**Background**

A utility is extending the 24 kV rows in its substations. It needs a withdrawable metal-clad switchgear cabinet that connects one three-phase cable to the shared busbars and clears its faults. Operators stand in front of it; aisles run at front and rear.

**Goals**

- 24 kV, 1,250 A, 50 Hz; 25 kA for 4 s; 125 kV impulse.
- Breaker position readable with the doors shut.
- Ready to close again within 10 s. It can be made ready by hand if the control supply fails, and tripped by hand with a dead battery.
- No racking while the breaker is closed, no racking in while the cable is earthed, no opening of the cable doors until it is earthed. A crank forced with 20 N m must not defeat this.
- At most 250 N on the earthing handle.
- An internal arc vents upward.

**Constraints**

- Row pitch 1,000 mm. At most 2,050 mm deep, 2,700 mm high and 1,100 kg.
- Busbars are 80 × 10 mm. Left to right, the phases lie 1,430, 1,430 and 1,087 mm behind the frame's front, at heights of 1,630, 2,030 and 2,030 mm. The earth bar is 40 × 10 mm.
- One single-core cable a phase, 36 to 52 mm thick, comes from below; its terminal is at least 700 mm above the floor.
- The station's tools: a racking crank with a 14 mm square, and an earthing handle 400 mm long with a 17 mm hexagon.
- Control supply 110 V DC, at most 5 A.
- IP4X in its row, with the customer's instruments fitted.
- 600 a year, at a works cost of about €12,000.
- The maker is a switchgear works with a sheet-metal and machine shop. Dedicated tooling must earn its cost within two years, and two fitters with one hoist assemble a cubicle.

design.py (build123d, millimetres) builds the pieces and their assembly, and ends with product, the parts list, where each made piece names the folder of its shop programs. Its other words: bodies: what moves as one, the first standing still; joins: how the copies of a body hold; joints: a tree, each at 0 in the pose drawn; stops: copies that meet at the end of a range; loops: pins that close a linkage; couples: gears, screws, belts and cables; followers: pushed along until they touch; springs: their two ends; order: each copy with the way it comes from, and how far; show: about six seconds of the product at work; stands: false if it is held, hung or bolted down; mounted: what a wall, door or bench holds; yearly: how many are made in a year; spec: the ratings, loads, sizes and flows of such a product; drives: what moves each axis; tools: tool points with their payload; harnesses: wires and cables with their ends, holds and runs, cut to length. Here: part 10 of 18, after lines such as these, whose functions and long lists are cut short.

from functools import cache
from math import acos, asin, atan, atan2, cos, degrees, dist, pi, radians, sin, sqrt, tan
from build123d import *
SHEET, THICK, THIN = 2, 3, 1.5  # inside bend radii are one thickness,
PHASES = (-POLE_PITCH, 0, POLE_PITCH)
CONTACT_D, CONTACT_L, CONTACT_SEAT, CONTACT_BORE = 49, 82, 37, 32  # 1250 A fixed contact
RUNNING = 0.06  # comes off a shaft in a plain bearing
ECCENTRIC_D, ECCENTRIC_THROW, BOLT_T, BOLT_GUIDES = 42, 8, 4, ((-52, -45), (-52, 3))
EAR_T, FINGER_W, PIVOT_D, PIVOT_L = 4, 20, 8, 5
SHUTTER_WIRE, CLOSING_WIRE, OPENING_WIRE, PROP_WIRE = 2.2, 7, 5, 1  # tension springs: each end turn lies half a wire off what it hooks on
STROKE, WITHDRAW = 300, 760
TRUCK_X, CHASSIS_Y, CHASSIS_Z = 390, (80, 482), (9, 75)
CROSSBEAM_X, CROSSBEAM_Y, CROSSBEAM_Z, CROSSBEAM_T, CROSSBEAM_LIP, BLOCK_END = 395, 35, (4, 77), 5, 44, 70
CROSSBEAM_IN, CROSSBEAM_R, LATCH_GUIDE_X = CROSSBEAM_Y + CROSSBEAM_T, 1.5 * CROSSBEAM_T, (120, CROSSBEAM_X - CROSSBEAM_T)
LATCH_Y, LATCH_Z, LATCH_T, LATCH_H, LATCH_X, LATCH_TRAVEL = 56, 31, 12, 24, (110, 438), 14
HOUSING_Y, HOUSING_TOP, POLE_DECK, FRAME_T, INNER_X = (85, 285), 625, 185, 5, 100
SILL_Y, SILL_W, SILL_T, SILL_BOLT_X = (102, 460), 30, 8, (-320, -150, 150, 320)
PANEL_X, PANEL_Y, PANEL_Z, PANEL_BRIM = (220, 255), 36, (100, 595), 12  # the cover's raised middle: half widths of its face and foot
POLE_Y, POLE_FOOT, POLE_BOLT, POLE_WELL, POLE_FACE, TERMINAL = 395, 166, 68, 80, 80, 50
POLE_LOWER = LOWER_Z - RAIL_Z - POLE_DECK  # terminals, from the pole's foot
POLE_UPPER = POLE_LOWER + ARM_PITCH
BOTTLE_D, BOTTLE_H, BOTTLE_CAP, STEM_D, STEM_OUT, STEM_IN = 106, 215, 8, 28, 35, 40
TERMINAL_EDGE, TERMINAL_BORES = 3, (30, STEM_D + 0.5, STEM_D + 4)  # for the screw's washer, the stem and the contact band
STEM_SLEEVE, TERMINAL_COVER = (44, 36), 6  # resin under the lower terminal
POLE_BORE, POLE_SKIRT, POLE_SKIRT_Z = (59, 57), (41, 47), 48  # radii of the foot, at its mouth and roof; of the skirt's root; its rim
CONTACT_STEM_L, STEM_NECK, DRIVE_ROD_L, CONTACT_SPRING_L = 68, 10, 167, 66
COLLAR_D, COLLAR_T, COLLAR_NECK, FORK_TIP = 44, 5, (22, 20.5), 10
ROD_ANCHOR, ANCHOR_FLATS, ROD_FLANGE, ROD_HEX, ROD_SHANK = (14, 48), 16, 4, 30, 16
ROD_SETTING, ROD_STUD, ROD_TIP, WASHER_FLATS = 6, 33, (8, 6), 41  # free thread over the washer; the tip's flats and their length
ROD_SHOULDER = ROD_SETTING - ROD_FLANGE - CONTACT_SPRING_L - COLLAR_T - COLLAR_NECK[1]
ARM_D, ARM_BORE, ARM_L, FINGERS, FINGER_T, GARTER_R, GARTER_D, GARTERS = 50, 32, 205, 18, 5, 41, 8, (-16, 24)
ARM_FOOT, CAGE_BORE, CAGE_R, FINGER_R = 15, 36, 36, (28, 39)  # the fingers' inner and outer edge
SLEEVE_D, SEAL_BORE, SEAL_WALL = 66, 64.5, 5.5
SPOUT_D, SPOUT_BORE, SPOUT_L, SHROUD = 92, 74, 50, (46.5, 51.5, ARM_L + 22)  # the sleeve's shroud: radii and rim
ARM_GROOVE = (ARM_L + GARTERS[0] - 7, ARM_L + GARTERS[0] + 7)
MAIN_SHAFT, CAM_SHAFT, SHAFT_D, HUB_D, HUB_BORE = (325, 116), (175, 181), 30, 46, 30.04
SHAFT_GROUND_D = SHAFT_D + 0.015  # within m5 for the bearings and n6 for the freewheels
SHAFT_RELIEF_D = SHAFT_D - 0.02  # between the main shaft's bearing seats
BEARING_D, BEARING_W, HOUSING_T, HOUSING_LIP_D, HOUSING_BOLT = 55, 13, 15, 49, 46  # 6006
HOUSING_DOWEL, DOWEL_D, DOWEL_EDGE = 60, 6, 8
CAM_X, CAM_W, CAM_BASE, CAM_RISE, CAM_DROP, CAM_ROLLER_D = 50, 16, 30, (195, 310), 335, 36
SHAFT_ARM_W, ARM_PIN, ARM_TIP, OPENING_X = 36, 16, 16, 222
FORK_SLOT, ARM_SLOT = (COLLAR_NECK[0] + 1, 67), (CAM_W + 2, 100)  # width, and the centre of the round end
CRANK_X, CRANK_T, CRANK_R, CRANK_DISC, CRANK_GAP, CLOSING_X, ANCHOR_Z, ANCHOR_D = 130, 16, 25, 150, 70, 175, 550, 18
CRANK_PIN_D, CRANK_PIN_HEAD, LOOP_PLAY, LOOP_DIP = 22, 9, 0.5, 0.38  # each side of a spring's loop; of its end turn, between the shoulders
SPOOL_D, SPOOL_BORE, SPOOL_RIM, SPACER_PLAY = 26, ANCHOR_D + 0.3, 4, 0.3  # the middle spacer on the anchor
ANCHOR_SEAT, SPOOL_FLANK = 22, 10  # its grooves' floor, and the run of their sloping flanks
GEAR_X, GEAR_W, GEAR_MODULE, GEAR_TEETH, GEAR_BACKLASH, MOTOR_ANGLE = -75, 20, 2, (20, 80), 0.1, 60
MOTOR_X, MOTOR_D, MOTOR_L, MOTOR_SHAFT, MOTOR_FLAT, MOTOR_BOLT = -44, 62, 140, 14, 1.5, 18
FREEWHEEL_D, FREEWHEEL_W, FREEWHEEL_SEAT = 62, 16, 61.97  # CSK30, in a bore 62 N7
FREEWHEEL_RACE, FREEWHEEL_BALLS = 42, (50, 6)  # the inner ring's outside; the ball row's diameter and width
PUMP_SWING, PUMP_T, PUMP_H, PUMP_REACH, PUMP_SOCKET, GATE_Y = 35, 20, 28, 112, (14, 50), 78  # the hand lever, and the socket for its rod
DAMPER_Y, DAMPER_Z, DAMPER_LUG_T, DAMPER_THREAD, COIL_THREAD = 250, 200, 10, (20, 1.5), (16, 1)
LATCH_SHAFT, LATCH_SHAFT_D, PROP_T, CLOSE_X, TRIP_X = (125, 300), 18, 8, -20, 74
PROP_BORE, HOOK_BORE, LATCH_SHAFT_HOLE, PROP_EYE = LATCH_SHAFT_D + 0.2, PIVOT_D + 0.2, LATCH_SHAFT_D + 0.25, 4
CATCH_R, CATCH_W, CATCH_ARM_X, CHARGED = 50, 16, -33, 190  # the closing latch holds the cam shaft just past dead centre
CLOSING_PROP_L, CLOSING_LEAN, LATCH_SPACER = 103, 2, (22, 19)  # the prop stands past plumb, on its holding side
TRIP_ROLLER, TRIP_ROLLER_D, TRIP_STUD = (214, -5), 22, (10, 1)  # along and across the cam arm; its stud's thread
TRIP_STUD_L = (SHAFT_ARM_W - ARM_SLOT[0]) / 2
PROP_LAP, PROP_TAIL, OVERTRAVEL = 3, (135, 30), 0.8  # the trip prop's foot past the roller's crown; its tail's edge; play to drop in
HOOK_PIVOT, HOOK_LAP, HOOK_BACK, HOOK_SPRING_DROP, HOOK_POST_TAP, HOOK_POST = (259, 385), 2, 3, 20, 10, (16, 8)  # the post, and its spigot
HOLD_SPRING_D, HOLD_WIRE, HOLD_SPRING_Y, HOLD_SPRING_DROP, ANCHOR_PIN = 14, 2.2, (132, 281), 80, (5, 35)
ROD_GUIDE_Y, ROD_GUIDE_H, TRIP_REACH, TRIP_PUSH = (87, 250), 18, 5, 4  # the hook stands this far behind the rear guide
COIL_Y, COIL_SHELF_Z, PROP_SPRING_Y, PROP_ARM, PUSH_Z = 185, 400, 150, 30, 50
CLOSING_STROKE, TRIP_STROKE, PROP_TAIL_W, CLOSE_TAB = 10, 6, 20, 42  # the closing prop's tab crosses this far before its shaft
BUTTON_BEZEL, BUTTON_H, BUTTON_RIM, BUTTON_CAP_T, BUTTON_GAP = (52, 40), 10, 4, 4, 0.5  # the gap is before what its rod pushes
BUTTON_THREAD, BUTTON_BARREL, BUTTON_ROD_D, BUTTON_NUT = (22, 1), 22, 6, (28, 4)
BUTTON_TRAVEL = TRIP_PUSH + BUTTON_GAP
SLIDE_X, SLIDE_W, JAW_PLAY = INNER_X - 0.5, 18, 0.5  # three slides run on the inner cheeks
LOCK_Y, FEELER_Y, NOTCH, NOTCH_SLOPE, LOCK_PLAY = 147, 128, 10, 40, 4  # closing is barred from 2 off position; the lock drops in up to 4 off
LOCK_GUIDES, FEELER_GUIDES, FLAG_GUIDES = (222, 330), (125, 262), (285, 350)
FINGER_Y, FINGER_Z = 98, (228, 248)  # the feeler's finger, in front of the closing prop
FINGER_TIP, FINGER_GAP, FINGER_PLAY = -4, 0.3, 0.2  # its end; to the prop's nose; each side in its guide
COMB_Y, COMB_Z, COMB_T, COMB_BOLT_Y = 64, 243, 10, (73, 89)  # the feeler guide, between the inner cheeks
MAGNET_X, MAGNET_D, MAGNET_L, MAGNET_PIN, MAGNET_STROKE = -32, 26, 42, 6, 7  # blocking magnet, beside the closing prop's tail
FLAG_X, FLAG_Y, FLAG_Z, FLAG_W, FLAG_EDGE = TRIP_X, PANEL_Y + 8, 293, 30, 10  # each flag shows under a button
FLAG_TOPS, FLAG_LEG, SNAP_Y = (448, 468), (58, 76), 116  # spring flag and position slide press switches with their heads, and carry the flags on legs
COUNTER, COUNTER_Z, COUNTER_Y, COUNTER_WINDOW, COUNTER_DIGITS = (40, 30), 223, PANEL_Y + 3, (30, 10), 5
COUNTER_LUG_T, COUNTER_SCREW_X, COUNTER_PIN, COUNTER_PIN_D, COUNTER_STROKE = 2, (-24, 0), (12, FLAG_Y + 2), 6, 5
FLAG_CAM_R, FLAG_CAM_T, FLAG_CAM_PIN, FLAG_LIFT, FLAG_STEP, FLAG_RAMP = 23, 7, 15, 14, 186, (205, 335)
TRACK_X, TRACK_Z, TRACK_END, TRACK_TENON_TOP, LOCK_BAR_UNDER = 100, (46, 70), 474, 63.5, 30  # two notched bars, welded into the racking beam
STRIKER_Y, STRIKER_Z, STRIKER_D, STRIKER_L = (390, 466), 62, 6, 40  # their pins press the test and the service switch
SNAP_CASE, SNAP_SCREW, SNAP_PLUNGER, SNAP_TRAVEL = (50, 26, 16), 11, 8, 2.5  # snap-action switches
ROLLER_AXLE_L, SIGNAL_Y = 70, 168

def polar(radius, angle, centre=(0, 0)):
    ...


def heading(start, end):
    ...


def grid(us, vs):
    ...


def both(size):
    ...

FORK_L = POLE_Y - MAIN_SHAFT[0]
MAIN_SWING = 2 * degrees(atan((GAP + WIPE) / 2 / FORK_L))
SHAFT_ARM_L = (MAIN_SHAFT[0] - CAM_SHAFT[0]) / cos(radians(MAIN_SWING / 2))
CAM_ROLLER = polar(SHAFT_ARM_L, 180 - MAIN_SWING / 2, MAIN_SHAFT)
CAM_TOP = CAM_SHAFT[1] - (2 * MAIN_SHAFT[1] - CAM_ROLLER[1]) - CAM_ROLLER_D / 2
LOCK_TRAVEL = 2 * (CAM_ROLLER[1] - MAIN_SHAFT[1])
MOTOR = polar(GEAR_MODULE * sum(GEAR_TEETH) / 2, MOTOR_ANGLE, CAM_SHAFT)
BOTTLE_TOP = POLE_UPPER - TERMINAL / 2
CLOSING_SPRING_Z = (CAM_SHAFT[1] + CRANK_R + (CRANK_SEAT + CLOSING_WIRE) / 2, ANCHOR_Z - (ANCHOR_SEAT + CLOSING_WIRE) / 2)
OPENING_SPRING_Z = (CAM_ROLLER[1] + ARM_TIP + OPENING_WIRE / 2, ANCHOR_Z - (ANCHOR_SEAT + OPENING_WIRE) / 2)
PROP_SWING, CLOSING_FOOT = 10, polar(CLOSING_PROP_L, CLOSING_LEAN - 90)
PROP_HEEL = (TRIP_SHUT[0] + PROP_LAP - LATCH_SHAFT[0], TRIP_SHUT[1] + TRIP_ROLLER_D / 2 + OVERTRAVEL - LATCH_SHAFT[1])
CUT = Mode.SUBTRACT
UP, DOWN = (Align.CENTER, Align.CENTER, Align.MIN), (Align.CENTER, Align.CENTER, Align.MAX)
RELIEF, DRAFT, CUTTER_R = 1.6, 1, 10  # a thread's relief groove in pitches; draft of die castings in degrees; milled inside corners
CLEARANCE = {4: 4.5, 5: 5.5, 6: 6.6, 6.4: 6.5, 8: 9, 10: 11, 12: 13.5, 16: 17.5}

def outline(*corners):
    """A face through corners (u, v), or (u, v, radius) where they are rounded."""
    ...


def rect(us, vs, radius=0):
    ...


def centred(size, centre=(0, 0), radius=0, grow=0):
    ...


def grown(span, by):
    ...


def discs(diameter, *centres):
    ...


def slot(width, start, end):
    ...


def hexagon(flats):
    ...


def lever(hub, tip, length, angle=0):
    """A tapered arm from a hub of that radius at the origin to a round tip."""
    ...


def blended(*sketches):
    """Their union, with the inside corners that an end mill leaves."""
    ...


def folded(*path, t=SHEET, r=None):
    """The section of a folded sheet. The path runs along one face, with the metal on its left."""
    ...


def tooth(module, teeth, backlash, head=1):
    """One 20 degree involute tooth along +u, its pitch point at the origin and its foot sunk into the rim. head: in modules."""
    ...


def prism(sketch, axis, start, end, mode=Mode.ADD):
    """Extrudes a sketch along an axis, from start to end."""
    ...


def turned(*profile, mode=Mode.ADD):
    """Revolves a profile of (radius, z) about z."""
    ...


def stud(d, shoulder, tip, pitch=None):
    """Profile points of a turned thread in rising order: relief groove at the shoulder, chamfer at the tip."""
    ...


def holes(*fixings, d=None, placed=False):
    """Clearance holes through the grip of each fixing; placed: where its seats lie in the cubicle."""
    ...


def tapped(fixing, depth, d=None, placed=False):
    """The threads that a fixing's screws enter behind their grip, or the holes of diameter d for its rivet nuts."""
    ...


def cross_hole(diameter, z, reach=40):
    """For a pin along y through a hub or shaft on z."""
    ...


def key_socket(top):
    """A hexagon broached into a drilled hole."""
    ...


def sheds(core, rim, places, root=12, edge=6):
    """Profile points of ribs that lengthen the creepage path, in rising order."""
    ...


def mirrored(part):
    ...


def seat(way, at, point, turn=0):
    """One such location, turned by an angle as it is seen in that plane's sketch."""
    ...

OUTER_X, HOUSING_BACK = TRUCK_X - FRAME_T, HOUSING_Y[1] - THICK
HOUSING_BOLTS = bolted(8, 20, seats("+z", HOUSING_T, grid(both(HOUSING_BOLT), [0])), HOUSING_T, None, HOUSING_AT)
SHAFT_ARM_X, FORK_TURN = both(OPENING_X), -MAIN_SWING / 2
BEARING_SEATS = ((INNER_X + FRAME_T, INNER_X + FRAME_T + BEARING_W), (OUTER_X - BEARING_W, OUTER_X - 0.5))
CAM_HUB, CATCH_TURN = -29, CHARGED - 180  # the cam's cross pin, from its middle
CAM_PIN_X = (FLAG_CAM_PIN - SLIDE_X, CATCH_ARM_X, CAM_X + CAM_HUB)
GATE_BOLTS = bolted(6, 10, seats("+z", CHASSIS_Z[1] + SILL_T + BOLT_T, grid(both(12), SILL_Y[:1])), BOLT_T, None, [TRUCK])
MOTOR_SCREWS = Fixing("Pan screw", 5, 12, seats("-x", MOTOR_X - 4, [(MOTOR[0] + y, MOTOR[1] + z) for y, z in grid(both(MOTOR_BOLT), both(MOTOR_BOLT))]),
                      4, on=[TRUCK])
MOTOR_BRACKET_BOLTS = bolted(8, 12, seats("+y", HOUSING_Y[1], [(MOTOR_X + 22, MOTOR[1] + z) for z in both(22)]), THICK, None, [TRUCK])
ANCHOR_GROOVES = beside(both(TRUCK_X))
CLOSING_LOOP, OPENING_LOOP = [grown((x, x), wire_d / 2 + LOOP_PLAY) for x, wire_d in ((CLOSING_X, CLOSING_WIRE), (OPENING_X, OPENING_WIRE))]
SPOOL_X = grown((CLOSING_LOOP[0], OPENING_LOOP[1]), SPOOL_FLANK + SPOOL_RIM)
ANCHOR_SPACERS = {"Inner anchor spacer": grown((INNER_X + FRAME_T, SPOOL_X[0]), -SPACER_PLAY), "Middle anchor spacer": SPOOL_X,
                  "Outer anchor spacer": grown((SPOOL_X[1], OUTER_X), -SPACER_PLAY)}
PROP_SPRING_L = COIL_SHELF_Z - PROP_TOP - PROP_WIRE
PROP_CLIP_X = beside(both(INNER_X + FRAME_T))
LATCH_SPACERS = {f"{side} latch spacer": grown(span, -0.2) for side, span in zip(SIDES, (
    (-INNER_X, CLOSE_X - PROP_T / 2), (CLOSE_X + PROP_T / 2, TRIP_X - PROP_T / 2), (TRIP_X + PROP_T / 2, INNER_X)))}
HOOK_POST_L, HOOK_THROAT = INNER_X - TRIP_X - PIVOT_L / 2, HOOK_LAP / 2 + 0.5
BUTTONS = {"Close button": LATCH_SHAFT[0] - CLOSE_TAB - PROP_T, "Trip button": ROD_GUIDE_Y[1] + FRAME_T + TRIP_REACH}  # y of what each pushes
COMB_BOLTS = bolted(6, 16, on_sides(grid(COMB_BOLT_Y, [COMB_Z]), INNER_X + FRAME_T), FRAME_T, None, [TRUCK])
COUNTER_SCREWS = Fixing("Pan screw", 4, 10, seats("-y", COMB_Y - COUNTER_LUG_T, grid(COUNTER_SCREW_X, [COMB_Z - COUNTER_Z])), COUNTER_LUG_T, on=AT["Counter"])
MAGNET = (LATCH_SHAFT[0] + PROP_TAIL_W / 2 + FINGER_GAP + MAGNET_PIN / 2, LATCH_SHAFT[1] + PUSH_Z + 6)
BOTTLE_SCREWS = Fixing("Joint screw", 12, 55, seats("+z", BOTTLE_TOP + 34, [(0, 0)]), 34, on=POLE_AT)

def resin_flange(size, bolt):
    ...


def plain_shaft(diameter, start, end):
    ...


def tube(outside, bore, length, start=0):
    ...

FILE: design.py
# ================================================================ truck: spring drive
def freewheel_core(play=0, mode=Mode.ADD):
    """The inner ring with its row of balls and sprags, drawn as one rib; the balls locate the rings on each other."""
    (d, width), middle = FREEWHEEL_BALLS, FREEWHEEL_W / 2
    prism(discs(FREEWHEEL_RACE + 2 * play), "z", 0, FREEWHEEL_W, mode)
    prism(discs(d + 2 * play), "z", *grown((middle, middle), width / 2 + play), mode)


def make_freewheel_inner_ring():
    with BuildPart() as ring:
        freewheel_core()
        prism(discs(SHAFT_D), "z", 0, FREEWHEEL_W, CUT)
    return ring.part


def make_freewheel_outer_ring():
    with BuildPart() as ring:
        prism(discs(FREEWHEEL_D), "z", 0, FREEWHEEL_W)
        freewheel_core(0.1, CUT)
    return ring.part


def make_bearing_housing():
    with BuildPart() as housing:
        for angle in (0, 180):
            prism(lever(33, DOWEL_EDGE, HOUSING_DOWEL, angle), "z", 0, HOUSING_T)
        prism(discs(BEARING_D), "z", 0, BEARING_W, CUT)
        prism(discs(HOUSING_LIP_D), "z", 0, HOUSING_T, CUT)
        holes(HOUSING_BOLTS)
        prism(discs(DOWEL_D, *grid(both(HOUSING_DOWEL), [0])), "z", 0, HOUSING_T, CUT)
    return housing.part


def make_freewheel_housing():
    """Holds the backstop, which keeps what each stroke of the charging lever has gained."""
    with BuildPart() as housing:
        for angle in (0, 180):
            prism(lever(FREEWHEEL_D / 2 + 7, DOWEL_EDGE, HOUSING_DOWEL, angle), "z", 0, HOUSING_T)
        prism(discs(FREEWHEEL_SEAT), "z", 0, HOUSING_T, CUT)
        holes(HOUSING_BOLTS)
        prism(discs(DOWEL_D, *grid(both(HOUSING_DOWEL), [0])), "z", 0, HOUSING_T, CUT)
    return housing.part


def make_main_shaft():
    """Only the four bearing seats are a press fit."""
    (inner, outer), low, high = BEARING_SEATS, SHAFT_RELIEF_D / 2, SHAFT_GROUND_D / 2
    half = [(low, inner[0]), (high, inner[0]), (high, inner[1]), (low, inner[1]), (low, outer[0]), (high, outer[0]), (high, outer[1] - 1),
            (high - 1, outer[1]), (0, outer[1])]
    with BuildPart() as shaft:
        turned(*[(r, -z) for r, z in half[::-1]], *half)
        for x in (*PHASES, *SHAFT_ARM_X):
            cross_hole(10, x)
    return shaft.part


def pinned_hub(pin_d, z=0):
    Hole(HUB_BORE / 2)
    cross_hole(pin_d, z)


def make_pole_fork():
    """Its round tips lift the spring collar to close, and strike the rod's washer to open."""
    reach, width = FORK_L / cos(radians(MAIN_SWING / 2)), both(20)
    with BuildPart() as fork:
        prism(blended(lever(HUB_D / 2, 7, reach - 26), rect((0, reach), both(7)), discs(2 * FORK_TIP, (reach, 0))), "z", *width)
        prism(slot(FORK_SLOT[0], (FORK_SLOT[1], 0), (2 * reach, 0)), "y", *both(25), CUT)
        pinned_hub(10)
    return fork.part


def forked_arm(*nose):
    width = both(SHAFT_ARM_W / 2)
    prism(blended(slot(2 * ARM_TIP, (0, 0), (SHAFT_ARM_L, 0)), discs(HUB_D), *nose), "z", *width)
    prism(slot(ARM_SLOT[0], (ARM_SLOT[1], 0), (2 * SHAFT_ARM_L, 0)), "y", *both(HUB_D / 2), CUT)
    prism(discs(ARM_PIN, (SHAFT_ARM_L, 0)), "z", *width, CUT)


def make_shaft_arm():
    """Carries an opening spring."""
    with BuildPart() as arm:
        forked_arm()
        pinned_hub(10)
    return arm.part


def make_cam_arm():
    """Carries the cam roller and the trip roller. Two fillet welds of throat 5 take its 716 N m into the main shaft at 37 MPa."""
    axle = (SHAFT_ARM_L, 0)
    with BuildPart() as arm:
        forked_arm(Pos(axle) * lever(ARM_TIP - 1, 10, dist(axle, TRIP_ROLLER), heading(axle, TRIP_ROLLER)))
        prism(discs(TRIP_STUD[0], TRIP_ROLLER), "z", *both(SHAFT_ARM_W / 2), CUT)
        Hole(HUB_BORE / 2)
    return arm.part


def make_cam_roller():
    return tube(CAM_ROLLER_D, ARM_PIN + RUNNING, CAM_W + 1, -(CAM_W + 1) / 2)


def make_cam_shaft():
    with BuildPart() as shaft:
        plain_shaft(SHAFT_GROUND_D, *both(CRANK_X + CRANK_T))
        for x in CAM_PIN_X:
            cross_hole(8, x)
        prism(discs(8, *grid([0], both(CRANK_X + CRANK_T / 2))), "x", *both(SHAFT_D), CUT)
    return shaft.part


def make_cam():
    """Idle while the springs are charged, then a harmonic rise, a dwell in which the trip prop falls in, and a sheer drop."""
    (start, end), base = CAM_RISE, CAM_BASE - 0.5

    def point(radius, turned_by):
        return polar(radius, turned_by - 90)

    rise = [point(base + (CAM_TOP - base) * (1 - cos(pi * k / 12)) / 2, start + (end - start) * k / 12) for k in range(13)]
    with BuildPart() as cam:
        with BuildSketch() as lobe:
            with BuildLine():
                Spline(*rise, tangents=(polar(1, start), polar(1, end)))
                ThreePointArc(rise[-1], point(CAM_TOP, (end + CAM_DROP) / 2), point(CAM_TOP, CAM_DROP))
                Line(point(CAM_TOP, CAM_DROP), point(base, CAM_DROP))
                ThreePointArc(point(base, CAM_DROP), point(base, 90), rise[0])
            make_face()
            fillet(lobe.vertices().sort_by_distance((*point(base, CAM_DROP), 0))[0], CUTTER_R)
        extrude(amount=CAM_W / 2, both=True)
        prism(discs(HUB_D), "z", CAM_HUB - 10, 0)
        pinned_hub(8, CAM_HUB)
    return cam.part


def make_catch_arm():
    """Charged, its flank lies level under the closing prop's roller and presses it with 260 N."""
    with BuildPart() as arm:
        prism(blended(discs(HUB_D), Rot(0, 0, CATCH_TURN) * rect((0, CATCH_R), both(CATCH_W / 2), 1)), "z", *both(CRANK_T / 2))
        pinned_hub(8)
    return arm.part


def make_spring_crank():
    """A flywheel too: the pair keeps the closing speed to 0.8 m/s, and gives the trip latch 15 ms to drop in. The gaps pass the cross pin."""
    apex = (0, HUB_D / 2 + CUTTER_R - CUTTER_R / sin(radians(CRANK_GAP / 2)))
    gap = outline((*apex, CUTTER_R), *[polar(CRANK_DISC, 90 + lean, apex) for lean in both(CRANK_GAP / 2)])
    with BuildPart() as crank:
        prism(discs(CRANK_DISC), "z", *both(CRANK_T / 2))
        for turn in (0, 180):
            prism(Rot(0, 0, turn) * gap, "z", *both(CRANK_T / 2), CUT)
        prism(discs(12, (CRANK_R, 0)), "z", *both(CRANK_T / 2), CUT)
        pinned_hub(8)
    return crank.part


def make_crank_pin():
    """The closing spring's lower loop runs in its groove."""
    (start, stop), r, neck = [x - CRANK_X - CRANK_T for x in CLOSING_LOOP], CRANK_PIN_D / 2, ARM_PIN / 2
    end = stop + CRANK_PIN_HEAD
    with BuildPart() as pin:
        turned((0, -15), *stud(12, 0, -15), (r, 0), (r, start), (neck, start), (neck, stop), (r, stop), (r, end), (0, end))
        key_socket(end)
    return pin.part


def spur_teeth(teeth):
    with BuildSketch() as wheel:
        Circle(GEAR_MODULE * (teeth / 2 - 1.25))
        with PolarLocations(GEAR_MODULE * teeth / 2, teeth):
            add(tooth(GEAR_MODULE, teeth, GEAR_BACKLASH))
    return wheel.sketch


def make_charging_gear():
    """Rides on a freewheel, so that the springs run the cam shaft ahead of the motor."""
    with BuildPart() as gear:
        prism(spur_teeth(GEAR_TEETH[1]), "z", 0, GEAR_W)
        prism(discs(FREEWHEEL_SEAT), "z", 0, FREEWHEEL_W, CUT)
        prism(discs(54), "z", 0, GEAR_W, CUT)
    return gear.part


def make_charging_lever():
    """On a freewheel of its own: six strokes of 130 N on a 450 rod charge the springs, and it falls back by its weight."""
    with BuildPart() as arm:
        prism(blended(discs(FREEWHEEL_D + 16), rect((0, PUMP_REACH), both(PUMP_H / 2), 3)), "z", *both(PUMP_T / 2))
        Hole(FREEWHEEL_SEAT / 2)
        prism(discs(PUMP_SOCKET[0]), "x", PUMP_REACH - PUMP_SOCKET[1], PUMP_REACH, CUT)
    return arm.part


def pump_sweep(y, height=0):
    """The heights between which an arm of this height, along the charging lever, crosses the plane at y."""
    half = radians(PUMP_SWING / 2)
    return grown([CAM_SHAFT[1]] * 2, (CAM_SHAFT[0] - y) * tan(half) + height / 2 / cos(half))


def make_lever_gate():
    """The ends of its slot stop the charging lever."""
    foot, stops = CHASSIS_Z[1] + SILL_T, pump_sweep(GATE_Y, PUMP_H)
    with BuildPart() as gate:
        prism(folded((GATE_Y, stops[1] + 10), (GATE_Y, foot), (SILL_Y[0] + 11, foot), t=BOLT_T), "x", *both(PUMP_T / 2 + 13))
        prism(rect(both(PUMP_T / 2 + 2), stops, 1.5), "y", GATE_Y, GATE_Y + BOLT_T, CUT)
        holes(GATE_BOLTS)
    return gate.part


def flatted_shaft():
    with BuildSketch() as section:
        Circle(MOTOR_SHAFT / 2)
        with Locations((MOTOR_SHAFT / 2, 0)):
            Rectangle(2 * MOTOR_FLAT, MOTOR_SHAFT, mode=CUT)
    return section.sketch


def make_charging_pinion():
    with BuildPart() as pinion:
        prism(spur_teeth(GEAR_TEETH[0]), "z", 0, GEAR_W)
        prism(flatted_shaft(), "z", 0, GEAR_W, CUT)
    return pinion.part


def make_charging_motor():
    with BuildPart() as motor:
        turned((MOTOR_SHAFT / 2 + 0.05, 3), (16, 3), (16, 0), (MOTOR_D / 2, 0), (MOTOR_D / 2, -60), (27, -60), (27, -MOTOR_L, 4), (0, -MOTOR_L),
               (0, -20), (MOTOR_SHAFT / 2 + 0.05, -20))
        prism(discs(5, *grid(both(MOTOR_BOLT), both(MOTOR_BOLT))), "z", -10, 0, CUT)
    return motor.part


def make_charging_motor_shaft():
    with BuildPart() as shaft:
        prism(discs(MOTOR_SHAFT), "z", -20, MOTOR_X - GEAR_X - GEAR_W)
        prism(flatted_shaft(), "z", 0, MOTOR_X - GEAR_X)
    return shaft.part


def make_motor_bracket():
    face = MOTOR_X - MOTOR_SCREWS.grip
    with BuildPart() as bracket:
        prism(folded((MOTOR_X + 38, HOUSING_BACK), (face, HOUSING_BACK), (face, MOTOR[0] - 28), t=MOTOR_SCREWS.grip), "z", MOTOR[1] - 36, MOTOR[1] + 36)
        prism(discs(32.2, MOTOR), "x", face, MOTOR_X, CUT)
        holes(MOTOR_SCREWS)
        tapped(MOTOR_BRACKET_BOLTS, MOTOR_SCREWS.grip)
    return bracket.part


def make_spring_anchor():
    with BuildPart() as rod:
        plain_shaft(ANCHOR_D, *both(TRUCK_X + 5))
        for z in ANCHOR_GROOVES:
            clip_groove(12, z)
    return rod.part


def anchor_spacer(which):
    """Two tubes and the spool between them fill the spring anchor from cheek to cheek."""
    start, end = ANCHOR_SPACERS[f"{which} anchor spacer"]
    return tube(*LATCH_SPACER, end - start)


def make_inner_anchor_spacer():
    return anchor_spacer("Inner")


def make_middle_anchor_spacer():
    """A spool: the upper loops of a closing and an opening spring pull themselves to the floors of its grooves."""
    (start, end), rim, floor = SPOOL_X, SPOOL_D / 2, ANCHOR_SEAT / 2
    with BuildPart() as spool:
        add(tube(SPOOL_D, SPOOL_BORE, end - start))
        for low, high in [(a - start, b - start) for a, b in (CLOSING_LOOP, OPENING_LOOP)]:
            turned((rim, low - SPOOL_FLANK), (floor, low), (floor, high), (rim, high + SPOOL_FLANK), mode=CUT)
    return spool.part


def make_outer_anchor_spacer():
    return anchor_spacer("Outer")


def make_closing_spring():
    """Tension spring, 28 coils, 251 free: 825 N discharged, 1460 N charged, which bends its loops with 1060 MPa."""
    return tube(48, 48 - 2 * CLOSING_WIRE, CLOSING_SPRING_Z[1] - CLOSING_SPRING_Z[0])


def make_opening_spring():
    """Tension spring, 52 coils, 303 free: 490 N open, 700 N closed."""
    return tube(32, 32 - 2 * OPENING_WIRE, OPENING_SPRING_Z[1] - OPENING_SPRING_Z[0])


def make_damper():
    with BuildPart() as damper:
        turned((0, 0), (4, 0), (8, 3), (8, 10), (10, 10), (10, 95), (0, 95))
    return damper.part


def make_latch_shaft():
    with BuildPart() as shaft:
        plain_shaft(LATCH_SHAFT_D, *both(INNER_X + FRAME_T + 5))
        for x in PROP_CLIP_X:
            clip_groove(12, x)
    return shaft.part


def latch_spacer(side):
    """Three tubes place the props, so that the latch shaft has no groove between the cheeks."""
    start, end = LATCH_SPACERS[f"{side} latch spacer"]
    return tube(*LATCH_SPACER, end - start)


def make_left_latch_spacer():
    return latch_spacer("Left")


def make_middle_latch_spacer():
    return latch_spacer("Middle")


def make_right_latch_spacer():
    return latch_spacer("Right")


def prop_head():
    """An arm for the coil and return spring, and a tail with a tab that is folded across to the close button's rod."""
    reach, half = COIL_Y - LATCH_SHAFT[0] + 10, PROP_TAIL_W / 2
    prism(outline((-half, 0), (half, 0), (half, PROP_ARM - 14, 3), (reach, PROP_ARM - 10, 3), (reach, PROP_ARM, 3), (half, PROP_ARM, 3),
                  (half, PUSH_Z + half, 3), (-half, PUSH_Z + half)), "x", *both(PROP_T / 2))
    prism(folded((-PROP_T / 2, -half), (-PROP_T / 2, -CLOSE_TAB), (-TRIP_X - CLOSE_X - BUTTON_ROD_D, -CLOSE_TAB), t=PROP_T, r=1.5 * PROP_T),
          "z", PUSH_Z - half, PUSH_Z + half)
    prism(discs(PROP_BORE), "x", *both(PROP_T / 2), CUT)
    prism(discs(PROP_EYE, (PROP_SPRING_Y - LATCH_SHAFT[0], PROP_ARM - 5)), "x", *both(PROP_T / 2), CUT)


def make_closing_prop():
    """The catch arm lands under its roller and turns it onto its stop with 0.9 N m; 1.9 N m frees it, of the coil's 3.6.
    Between test and service the feeler stands before its nose."""
    nose, under = FINGER_Y + BOLT_T + FINGER_GAP - LATCH_SHAFT[0], FINGER_Z[1] + 1 - LATCH_SHAFT[1]
    with BuildPart() as prop:
        prism(rect((nose, 0), (under, under + 12), 0.5), "x", *both(PROP_T / 2))
        prism(lever(16, 7, CLOSING_PROP_L, CLOSING_LEAN - 90), "x", *both(PROP_T / 2))
        prism(discs(6, CLOSING_FOOT), "x", *both(PROP_T / 2), CUT)
        prop_head()
    return prop.part


def make_trip_prop():
    """First stage of the trip latch, drawn latched. The roller presses its level foot with 3360 N, 13 before the pivot:
    the tail then lies on the trip hook with 270 N, and once that lets go, 44 N m throw the prop aside."""
    (heel, foot), (tip, under), top, faces = PROP_HEEL, PROP_TAIL, PUSH_Z - ROD_GUIDE_H / 2 - OVERTRAVEL, both(PROP_T / 2)
    knee, ear = foot + 62, 12
    with BuildPart() as prop:
        prism(outline((heel - 16, foot, 3), (heel, foot, 0.5), (heel, knee, 10), (ear, -HOLD_SPRING_DROP - 10, 4), (ear, -12, 10), (tip - 15, under, 10),
                      (tip, under), (tip - 4, top), (tip - 23, top, 10), (-16, 15, 16), (heel - 18, knee, 10)), "x", *faces)
        prism(discs(PROP_BORE), "x", *faces, CUT)
        prism(discs(PROP_EYE, (ear - 5, -HOLD_SPRING_DROP)), "x", *faces, CUT)
    return prop.part


def make_hold_spring():
    """Tension spring, 42 coils, 114 free: 120 N, which swings the trip prop in within 8 ms."""
    return tube(HOLD_SPRING_D, HOLD_SPRING_D - 2 * HOLD_WIRE, HOLD_SPRING_Y[1] - HOLD_SPRING_Y[0])


def make_trip_hook():
    """Its ledge lies square under its pivot, so the load cannot turn it. It drops in within 5 ms;
    2.7 N m free it, of the trip coil's 4.4."""
    ledge, reach, faces = LATCH_SHAFT[1] + PROP_TAIL[1] - HOOK_PIVOT[1], COIL_Y - HOOK_PIVOT[0] - 6, both(BOLT_T / 2)
    with BuildPart() as hook:
        prism(outline((-HOOK_LAP / 2, ledge), (-HOOK_LAP / 2, ledge - 17, 1), (6, ledge - 17, 2), (12, ledge, 5), (12, 9, 9), (-10, 9, 5),
                      (-20, HOOK_BACK, 5), (reach, HOOK_BACK, 1), (reach, -3, 1), (HOOK_THROAT, -10, 3), (HOOK_THROAT, ledge)), "x", *faces)
        prism(discs(HOOK_BORE), "x", *faces, CUT)
        prism(discs(3, (HOOK_THROAT + 4.5, -HOOK_SPRING_DROP)), "x", *faces, CUT)
    return hook.part

def make_anchor_pin():
    """The trip hook's spring hangs in its neck."""
    d, length = ANCHOR_PIN
    with BuildPart() as pin:
        add(make_pin(d, length))
        add(tube(d + 1, d - 1.8, 2, length - 5), mode=CUT)
    return pin.part


def make_hook_post():
    r, spigot, top = HOOK_POST[0] / 2, HOOK_POST[1] / 2, HOOK_POST_L
    with BuildPart() as post:
        turned((0, -4), (spigot, -4), (spigot, 0), (r, 0), (r, top), (3, top), (3, top - HOOK_POST_TAP), (0, top - HOOK_POST_TAP))
    return post.part


def make_rod_guide():
    """Two lugs on the right cheek carry the trip button's rod; the rear one also stops the trip prop's tail."""
    half = ROD_GUIDE_H / 2
    with BuildPart() as guide:
        prism(outline((-half, -half, 3), (INNER_X - TRIP_X, -half), (INNER_X - TRIP_X, half), (-half, half, 3)), "y", 0, FRAME_T)
        prism(discs(CLEARANCE[BUTTON_ROD_D]), "y", 0, FRAME_T, CUT)
    return guide.part


def cam_follower(d, width, stud_d, stud_l):
    with BuildPart() as roller:
        turned((0, -stud_l), (stud_d / 2, -stud_l), (stud_d / 2, 0), (d / 2 - 2, 0), (d / 2 - 2, 0.6), (d / 2, 0.6), (d / 2, width), (0, width))
    return roller.part


def make_trip_roller():
    return cam_follower(TRIP_ROLLER_D, 12.6, TRIP_STUD[0], TRIP_STUD_L)


def make_closing_roller():
    return cam_follower(16, 11, 6, 10)


def make_button_body():
    """For a 22 mm hole, IEC 60947-5-1. Its rim guards the cap."""
    with BuildPart() as body:
        prism(centred(BUTTON_BEZEL, radius=5), "z", 0, BUTTON_H)
        chamfer(body.edges().group_by(Axis.Z)[-1], 1.5)
        prism(discs(BUTTON_THREAD[0]), "z", -BUTTON_BARREL, 0)
        prism(centred(BUTTON_BEZEL, radius=2, grow=-BUTTON_RIM), "z", BUTTON_H - BUTTON_CAP_T - BUTTON_TRAVEL, BUTTON_H, CUT)
        Hole(BUTTON_ROD_D / 2 + 0.1)
    return body.part


def make_button(which):
    """Cap and push rod; the rod is cut to length."""
    with BuildPart() as button:
        prism(centred(BUTTON_BEZEL, radius=2, grow=-BUTTON_RIM - 0.3), "z", BUTTON_H - BUTTON_CAP_T, BUTTON_H)
        fillet(button.edges().group_by(Axis.Z)[-1], 1)
        prism(discs(BUTTON_ROD_D), "z", PANEL_Y - BUTTONS[which] + BUTTON_GAP, BUTTON_H - BUTTON_CAP_T)
    return button.part


def make_release_coil():
    with BuildPart() as coil:
        turned((3.05, -10), (8, -10), (8, 0), (19, 0), (19, 55, 2), (0, 55), (0, 45), (3.05, 45))
    return coil.part


def make_release_plunger(rest):
    """Drawn home in its coil, with its tip at that height."""
    tip = rest - COIL_SHELF_Z - FRAME_T
    with BuildPart() as plunger:
        turned((0, tip), (3, tip, 2.5), (3, 45), (0, 45))
    return plunger.part


def make_prop_spring():
    """Tension spring, 38 coils, 49 free."""
    return tube(8, 8 - 2 * PROP_WIRE, PROP_SPRING_L)


# ================================================================ truck: flags and racking interlocks
def track(notch, slide_y, striker_y, *belly):
    """A bar on the racking beam, drawn on the right, with a notch at the test and at the service position. Its tenon is welded into the web."""
    (low, high), faces, tenon = TRACK_Z, (TRACK_X - FRAME_T, TRACK_X), CROSSBEAM_Y + 1
    with BuildPart() as bar:
        prism(outline((tenon, low), *belly, (TRACK_END, low), (TRACK_END, high), (CROSSBEAM_IN, high, 6), (CROSSBEAM_IN, TRACK_TENON_TOP),
                      (tenon, TRACK_TENON_TOP)), "x", *faces)
        for y in (slide_y, slide_y + STROKE):
            prism(Pos(y, high - NOTCH) * notch, "x", *faces, CUT)
        prism(discs(STRIKER_D, (striker_y, STRIKER_Z)), "x", *faces, CUT)
    return bar.part


def make_lock_bar():
    """Holds a closed breaker against the crank, in a straight pull: 5.4 kN give 195 MPa under a notch, and 279 MPa in the tenon."""
    belly = ((LATCH_Y + LATCH_T, TRACK_Z[0], 5), (CHASSIS_Y[0] - 2, LOCK_BAR_UNDER, 5), (TRACK_END - 8, LOCK_BAR_UNDER, 5))
    return track(rect(both(SLIDE_W / 2 + LOCK_PLAY), (-1, NOTCH + 2), 1), LOCK_Y, STRIKER_Y[1], *belly)


def make_feeler_bar():
    floor = SLIDE_W / 2 * tan(radians(NOTCH_SLOPE / 2)) + 0.2
    mouth = floor + NOTCH / tan(radians(NOTCH_SLOPE))
    return mirrored(track(outline((-floor, 0), (floor, 0), (mouth, NOTCH), (-mouth, NOTCH)), FEELER_Y, STRIKER_Y[0]))


def slide_web(sketch, mode=Mode.ADD):
    """The slides are drawn on the right cheek."""
    prism(sketch, "x", SLIDE_X - BOLT_T, SLIDE_X, mode)


def slide_flange(y, reach, heights):
    prism(folded((reach, y), (SLIDE_X, y), (SLIDE_X, y + 25), t=BOLT_T), "z", *heights)


def slide_slots(y, guides, travel):
    for z in guides:
        slide_web(slot(PIVOT_D + 0.3, (y, z), (y, z - travel)), CUT)


def flag_leg(top, knee):
    """Corners of a slide's outline: from its head down to the flag, and back up to the knee."""
    (front, back), foot = FLAG_LEG, FLAG_Z - FLAG_EDGE
    return [(SNAP_Y - 16, top, 10), (front, top - 50, 10), (front, foot), (back, foot, 3), (back, knee, 6)]


def flag_face(drop):
    slide_flange(FLAG_Y, FLAG_X - FLAG_W / 2 - 3, (FLAG_Z - FLAG_EDGE, FLAG_Z + drop + FLAG_EDGE - 1))


def flag_mark(sketch, rise):
    """A sign cut through a flag; it stands in the panel's window when the slide has risen so far."""
    prism(Pos(FLAG_X, FLAG_Z - rise) * sketch, "y", FLAG_Y, FLAG_Y + BOLT_T, CUT)


def make_position_slide():
    """Its nose and jaw straddle the main shaft's roller axle, which drives it both ways. Closed, its foot drops into the lock bar,
    and its flag presses the counter."""
    (front, back), (y, z), tip, top = grown((LOCK_Y, LOCK_Y), SLIDE_W / 2), CAM_ROLLER, TRACK_Z[1] - NOTCH + LOCK_TRAVEL, FLAG_TOPS[1]
    nose = z + ARM_PIN / 2
    with BuildPart() as slide:
        slide_web(outline((front, tip, 3), (back, tip, 3), (back, nose, 3), (y + 12, nose, 2), (y + 12, nose + 14, 4), (back, nose + 14, 3),
                          (back, COIL_SHELF_Z - 20), (front, COIL_SHELF_Z - 2), (front, top - 18, 4), (SIGNAL_Y + 10, top - 14, 4),
                          (SIGNAL_Y + 10, top, 2), *flag_leg(top, COIL_SHELF_Z + 6), (ROD_GUIDE_Y[0], COIL_SHELF_Z + 6, 6), (front, COIL_SHELF_Z - 48)))
        flag_face(LOCK_TRAVEL)
        slide_slots(LOCK_Y, LOCK_GUIDES, -LOCK_TRAVEL)
        flag_mark(discs(12), 0)
        flag_mark(slot(4, (0, -4), (0, 4)), -LOCK_TRAVEL)
    return slide.part


def make_slide_jaw():
    """Welded on the position slide, under the roller axle: a closing breaker takes flag, racking lock and switches with it."""
    front, tip, chin = LOCK_Y - SLIDE_W / 2 + BOLT_T, CAM_ROLLER[0] + 12, CAM_ROLLER[1] - ARM_PIN / 2 - JAW_PLAY
    with BuildPart() as jaw:
        prism(outline((front, chin - 11, 2), (tip, chin - 11, 4), (tip, chin, 2), (front + 12, chin, 3), (front + 12, chin + 16, 2), (front, chin + 16, 2)),
              "x", SLIDE_X - 2 * BOLT_T, SLIDE_X - BOLT_T)
    return jaw.part


def make_feeler():
    """Rides on the feeler bar. Out of its notches, the finger bars the closing prop."""
    (front, back), top = grown((FEELER_Y, FEELER_Y), SLIDE_W / 2), FEELER_GUIDES[1] + 12
    with BuildPart() as feeler:
        slide_web(slot(SLIDE_W, (FEELER_Y, TRACK_Z[1] - NOTCH + SLIDE_W / 2), (FEELER_Y, FEELER_GUIDES[1])))
        slide_web(rect((front, back), (FINGER_Z[0], top), 4))
        slide_flange(FINGER_Y, -FINGER_TIP, FINGER_Z)
        slide_slots(FEELER_Y, FEELER_GUIDES, NOTCH)
    return mirrored(feeler.part)


def make_feeler_guide():
    """Backs the feeler's finger and hooks behind its tip. The barred closing prop turns 0.7 degrees, half of what unseats its roller."""
    front, back = FINGER_Y - FINGER_PLAY, FINGER_Y + BOLT_T + FINGER_PLAY
    hook, root, waist = CLOSE_X + PROP_T / 2 + 2, FINGER_TIP + 2, front - 10
    with BuildPart() as guide:
        prism(outline((-INNER_X, COMB_Y), (INNER_X, COMB_Y), (INNER_X, front), (TRIP_X + 8, front, 2), (TRIP_X + 8, waist, 3), (root + 12, waist, 3),
                      (root + 12, back + 10, 5), (hook, back + 10, 2), (hook, back, 1), (root, back), (root, front), (-INNER_X, front)),
              "z", *grown((COMB_Z, COMB_Z), COMB_T / 2))
        tapped(COMB_BOLTS, 14)
        prism(discs(4, *[(FLAG_X + x, COMB_Z) for x in COUNTER_SCREW_X]), "y", COMB_Y, COMB_Y + 12, CUT)
    return guide.part


def make_counter():
    """Counts the closings. Its lug is screwed to the feeler guide, and its number wheels show in a window."""
    (wide, high), step = COUNTER_WINDOW, COUNTER_WINDOW[0] / COUNTER_DIGITS
    with BuildPart() as case:
        prism(centred(COUNTER, radius=2), "y", COUNTER_Y, COMB_Y)
        prism(rect(grown(COUNTER_SCREW_X, 6), (0, COMB_Z - COUNTER_Z + COMB_T / 2), 2), "y", COMB_Y - COUNTER_LUG_T, COMB_Y)
        prism(centred(COUNTER_WINDOW), "y", COUNTER_Y, COUNTER_Y + 4, CUT)
        for k in range(COUNTER_DIGITS):
            prism(discs(2 * high, (COUNTER_Y + high + 0.5, 0)), "x", *grown((k * step - wide / 2, (k + 1) * step - wide / 2), -0.5))
        prism(discs(COUNTER_PIN_D + 0.2, COUNTER_PIN), "z", COUNTER[1] / 2 - 2 * COUNTER_STROKE - 1, COUNTER[1] / 2, CUT)
        holes(COUNTER_SCREWS)
    return case.part


def make_counter_plunger():
    tip = FLAG_Z - FLAG_EDGE - LOCK_TRAVEL + COUNTER_STROKE - COUNTER_Z
    with BuildPart() as plunger:
        prism(discs(COUNTER_PIN_D, COUNTER_PIN), "z", COUNTER[1] / 2 - COUNTER_STROKE, tip)
        chamfer(plunger.edges().group_by(Axis.Z)[-1], 1)
    return plunger.part


def make_magnet_lug():
    """Welded under the coil shelf."""
    (y, z), half = MAGNET, MAGNET_D / 2 + 2
    with BuildPart() as lug:
        prism(outline((y - half, z - half, 8), (y + half + 6, z - half, 8), (y + half + 12, COIL_SHELF_Z), (PROP_SPRING_Y - 8, COIL_SHELF_Z),
                      (y - half, z + half, 8)), "x", MAGNET_X, MAGNET_X + FRAME_T)
        prism(discs(COIL_THREAD[0], MAGNET), "x", MAGNET_X, MAGNET_X + FRAME_T, CUT)
    return lug.part


def make_blocking_magnet():
    """Fed through the control plug. Without it, its spring puts the plunger behind the closing prop's tail, and the breaker cannot be closed."""
    bore, nose = MAGNET_PIN / 2 + 0.05, COIL_THREAD[0] / 2
    with BuildPart() as magnet:
        turned((bore, -FRAME_T - 1), (nose, -FRAME_T - 1), (nose, 0), (MAGNET_D / 2, 0), (MAGNET_D / 2, MAGNET_L, 2), (0, MAGNET_L),
               (0, MAGNET_L - 10), (bore, MAGNET_L - 10))
    return magnet.part


def make_blocking_plunger():
    """Drawn pulled in."""
    tip = MAGNET_X - CLOSE_X + PROP_T / 2 + 1
    return make_pin(MAGNET_PIN, MAGNET_L - 10 - tip, tip)


def make_spring_flag():
    """Rides high on the flag cam and keeps the motor switch pressed, until its sharp toe falls off the step: the springs are charged."""
    y, toe, top, shelf = CAM_SHAFT[0], CAM_SHAFT[1] + FLAG_CAM_R + FLAG_LIFT, FLAG_TOPS[0], COIL_SHELF_Z - 4
    front, back = grown((y, y), SLIDE_W / 2)
    with BuildPart() as flag:
        slide_web(outline((front, toe + 6, 3), (y - 1.5, toe), (y, toe), (y, toe + FLAG_LIFT + 4, 3), (back, toe + FLAG_LIFT + 12, 3), (back, shelf, 4),
                          (PROP_SPRING_Y - 12, shelf, 4), (PROP_SPRING_Y - 12, top, 4), *flag_leg(top, shelf - 24), (front, shelf - 24, 4)))
        flag_face(FLAG_LIFT)
        slide_slots(y, FLAG_GUIDES, -FLAG_LIFT)
        flag_mark(slot(8, (-5, 0), (5, 0)), -FLAG_LIFT)
    return mirrored(flag.part)


def make_flag_cam():
    """Its undercut step drops the flag 6 degrees past the springs' dead centre; its ramp lifts the flag again as the breaker closes."""
    def point(lift, turned_by):
        return polar(FLAG_CAM_R + lift * FLAG_LIFT, 90 + turned_by)

    (start, end), root = FLAG_RAMP, point(0, FLAG_STEP - 26)
    with BuildPart() as cam:
        with BuildSketch() as snail:
            with BuildLine():
                ThreePointArc(point(1, end), point(1, 90), point(1, FLAG_STEP))
                Line(point(1, FLAG_STEP), root)
                ThreePointArc(root, point(0, FLAG_STEP), point(0, start))
                ThreePointArc(point(0, start), point(0.5, (start + end) / 2), point(1, end))
            make_face()
            fillet(snail.vertices().sort_by_distance((*root, 0))[0], 6)
        extrude(amount=FLAG_CAM_T)
        prism(discs(2 * FLAG_CAM_R - 1), "z", FLAG_CAM_T, FLAG_CAM_PIN + 8)
        pinned_hub(8, FLAG_CAM_PIN)
    return cam.part


def make_snap_switch():
    """Its plunger points along y; the four terminal screws lie at the other side."""
    length, height, depth = SNAP_CASE
    with BuildPart() as case:
        prism(centred((length, height), radius=2), "z", 0, depth)
        prism(discs(6.1, (0, depth / 2)), "y", 0, height, CUT)
        prism(discs(CLEARANCE[4], *grid(both(SNAP_SCREW), [0])), "z", 0, depth, CUT)
    return case.part


def make_snap_switch_plunger():
    axis, tip = (0, SNAP_CASE[2] / 2), SNAP_CASE[1] / 2 + SNAP_PLUNGER
    with BuildPart() as plunger:
        prism(discs(6, axis), "y", SNAP_TRAVEL + 0.7, tip)
        prism(discs(14, axis), "y", tip - 3, tip)
    return plunger.part


# ================================================================ truck: embedded poles, arms and tulips
def terminal_block(z=0, mode=Mode.ADD):
    prism(centred((TERMINAL, TERMINAL), (0, z), TERMINAL_EDGE), "y", -32, POLE_FACE, mode)


def make_pole():
    """Epoxy, cast round the interrupter, the stem sleeve and both terminals. The drive rod runs in its open foot,
    where a skirt makes the creepage path from the lower terminal to the deck 500 long."""
    r, top, bottle, under = 68, POLE_UPPER + 58, BOTTLE_TOP - BOTTLE_H, POLE_LOWER - TERMINAL / 2
    roof, (inside, outside), sleeve, cap = under - TERMINAL_COVER, POLE_SKIRT, STEM_SLEEVE[0] / 2, BOTTLE_TOP - BOTTLE_CAP
    with BuildPart() as pole:
        turned((0, 0), (r, 0), *sheds(r, r + 12, (*range(70, 160, 28), *range(291, 470, 28))), (r, top, 8), (0, top))
        resin_flange(POLE_FOOT, POLE_BOLT)
        for z in (POLE_LOWER, POLE_UPPER):
            prism(discs(SPOUT_D, (0, z)), "y", 0, POLE_FACE + SPOUT_L)
            prism(discs(SPOUT_BORE, (0, z)), "y", POLE_FACE, POLE_FACE + SPOUT_L, CUT)
            terminal_block(z, CUT)
        turned((0, 0), (POLE_BORE[0], 0), (POLE_BORE[1], roof, 4), (outside, roof, 4), (outside - 1, POLE_SKIRT_Z, 1.5), (inside + 1, POLE_SKIRT_Z, 1.5),
               (inside, roof, 4), (sleeve, roof), (sleeve, bottle), (BOTTLE_D / 2, bottle), (BOTTLE_D / 2, cap), (0.3 * BOTTLE_D, cap),
               (0.3 * BOTTLE_D, BOTTLE_TOP), (0, BOTTLE_TOP), mode=CUT)
    return pole.part


def make_stem_sleeve():
    """Bonded between the lower terminal and the bottle before casting, it keeps the resin from the moving stem."""
    return tube(*STEM_SLEEVE, BOTTLE_TOP - BOTTLE_H - POLE_LOWER - TERMINAL / 2)


def make_upper_terminal():
    with BuildPart() as terminal:
        terminal_block()
        with Locations((0, 0, TERMINAL / 2)):
            CounterBoreHole(CLEARANCE[12] / 2, TERMINAL_BORES[0] / 2, TERMINAL - BOTTLE_SCREWS.grip)
        prism(discs(12), "y", POLE_FACE - 30, POLE_FACE, CUT)
    return terminal.part


def make_lower_terminal():
    """The contact stem slides through it in a louvred contact band."""
    with BuildPart() as terminal:
        terminal_block()
        with Locations(seat("-z", -TERMINAL / 2, (0, 0))):
            CounterBoreHole(TERMINAL_BORES[1] / 2, TERMINAL_BORES[2] / 2, TERMINAL / 2)
        prism(discs(12), "y", POLE_FACE - 30, POLE_FACE, CUT)
    return terminal.part


def make_interrupter_bottle():
    cap, r, bore = 0.3 * BOTTLE_D, BOTTLE_D / 2, STEM_D / 2 + 0.1
    with BuildPart() as bottle:
        turned((0, 25), (6, 25), (6, 0), (cap, 0), (cap, BOTTLE_CAP), (r, BOTTLE_CAP), (r, BOTTLE_H), (bore, BOTTLE_H), (bore, BOTTLE_H - STEM_IN),
               (0, BOTTLE_H - STEM_IN))
    return bottle.part


def make_interrupter_stem():
    end = BOTTLE_H + STEM_OUT
    with BuildPart() as stem:
        prism(discs(STEM_D), "z", BOTTLE_H - STEM_IN, end)
        prism(discs(12), "z", end - 25, end, CUT)
    return stem.part


def anchor(shoulder, way):
    """Profile points of a necked end that keys into resin, from its shoulder to the axis."""
    neck, end = [shoulder + way * length for length in ROD_ANCHOR]
    return [(6, shoulder), (6, neck), (10, neck), (10, end, 5), (0, end)]


def flats(size, start, end):
    """Two, so far apart, on a round piece along z."""
    for side in both(1):
        prism(rect(both(size), (start, end)), "x", side * size / 2, side * size, CUT)


@cache
def make_contact_stem():
    """Its stud screws into the interrupter; the drive rod is cast round its other end, whose flats take the torque."""
    r, foot = STEM_D / 2, -CONTACT_STEM_L
    with BuildPart() as stem:
        turned(*anchor(foot, -1)[:0:-1], (6, foot + STEM_NECK), (r, foot + STEM_NECK, 3), (r, 0), *stud(12, 0, 20), (0, 20))
        flats(ANCHOR_FLATS, foot - ROD_ANCHOR[1], foot)
    return stem.part


def make_drive_rod():
    """Epoxy, cast round both anchors."""
    core, pitch = 18, 17.5
    ends = [make_rod_foot(), Pos(0, 0, DRIVE_ROD_L + CONTACT_STEM_L) * make_contact_stem()]
    with BuildPart() as rod:
        turned((0, 0), (core, 0), *sheds(core, 38, [DRIVE_ROD_L / 2 + pitch * k for k in range(-4, 5)], 7, 4.5), (core, DRIVE_ROD_L, 2), (0, DRIVE_ROD_L))
        add(ends, mode=CUT)
    return rod.part


@cache
def make_rod_foot():
    """Seats the contact spring; the collar slides on its shank. A box spanner on its hexagon tightens the stem in the interrupter,
    and the flats at its tip hold it while the washer is set."""
    shank, tip = ROD_SHANK / 2 - 0.05, ROD_SHOULDER - ROD_STUD
    with BuildPart() as foot:
        turned((0, tip), *stud(12, ROD_SHOULDER, tip), (shank, ROD_SHOULDER), (shank, -ROD_FLANGE), (17, -ROD_FLANGE), (17, 0), *anchor(0, 1))
        prism(discs(2 * ROD_HEX) - hexagon(ROD_HEX), "z", -ROD_FLANGE, 0, CUT)
        flats(ANCHOR_FLATS, ROD_ANCHOR[0] / 2, ROD_ANCHOR[1])
        flats(ROD_TIP[0], tip, tip + ROD_TIP[1])
    return foot.part


def make_spring_collar():
    bore, neck, rim = ROD_SHANK / 2, COLLAR_NECK[0] / 2, COLLAR_D / 2
    with BuildPart() as collar:
        turned((bore, -COLLAR_NECK[1]), (neck, -COLLAR_NECK[1]), (neck, 0), (rim, 0), (rim, COLLAR_T), (bore, COLLAR_T))
    return collar.part


def make_rod_washer():
    """Screwed up or down the rod foot by as much as 3, it sets its pole's gap and wipe; the nut under it locks it."""
    with BuildPart() as washer:
        add(tube(COLLAR_D, 12, COLLAR_T))
        flats(WASHER_FLATS, 0, COLLAR_T)
    return washer.part


def make_contact_arm():
    """Hollow, and screwed to its terminal by the bottom; the cage is pressed onto its nose, and the fingers' heels sit in its groove."""
    hole, bore, spigot, r, (start, end) = CLEARANCE[12] / 2, ARM_BORE / 2, CAGE_BORE / 2 + 0.035, ARM_D / 2, ARM_GROOVE
    with BuildPart() as arm:
        turned((hole, 0), (r, 0), (r, start), (r - 2, start + 2), (r - 2, end - 2), (r, end), (r, ARM_L, 1), (spigot, ARM_L),
               (spigot, ARM_L + THICK), (bore, ARM_L + THICK), (bore, ARM_FOOT), (hole, ARM_FOOT))
    return arm.part


def make_arm_sleeve():
    """Its foot stands in the spout seal. Its shroud encloses the tulip: in service the nearest bare metal is 200 through air from the shutters."""
    bore, core, floor, (inside, outside, rim) = ARM_D / 2 + 0.1, SLEEVE_D / 2, ARM_L - 30, SHROUD
    with BuildPart() as sleeve:
        turned((bore, 0), (core, 0, 1), *sheds(core, 41, range(SPOUT_L + 13, floor - 20, 22)), (core, floor - 12, 3),
               (outside, floor - 7, 5), (outside, rim, 2), (inside, rim, 2), (inside - 0.5, floor, 2), (bore, floor))
    return sleeve.part


def make_spout_seal():
    """Silicone, stretched over the arm sleeve, greased and squeezed by a quarter in the pole's spout, so that no air reaches the terminal."""
    return tube(SEAL_BORE + 2 * SEAL_WALL, SEAL_BORE, SPOUT_L)


def make_tulip_cage():
    """Spaces the fingers, and stops them 0.3 inside the fixed contact's radius."""
    with BuildPart() as cage:
        Cylinder(CAGE_R, THICK, align=UP)
        Hole(CAGE_BORE / 2)
        with PolarLocations(FINGER_R[0] - 0.1, FINGERS):
            Box(CAGE_R, FINGER_T + 0.2, THICK, align=(Align.MIN, Align.CENTER, Align.MIN), mode=CUT)
    return cage.part


def make_tulip_finger():
    """Bridges arm and fixed contact; its step hooks behind the cage, and the slant at its tip leads it on."""
    heel, step, grip, inner, outer, pad = ARM_D / 2 - 2, ARM_D / 2 + 0.5, CONTACT_D / 2 - 0.03, *FINGER_R, GARTERS[0]
    with BuildPart() as finger:
        prism(outline((inner, pad - 10), (heel, pad - 4), (heel, pad + 4), (step, pad + 7), (step, -0.1), (inner, -0.1), (inner, 22), (grip, 27),
                      (grip, 33), (31, 42, 2), (outer, 42, 5), (outer, pad - 10, 3)), "y", *both(FINGER_T / 2))
        prism(discs(GARTER_D, *grid([GARTER_R - 0.1], GARTERS)), "y", *both(FINGER_T / 2), CUT)
    return finger.part
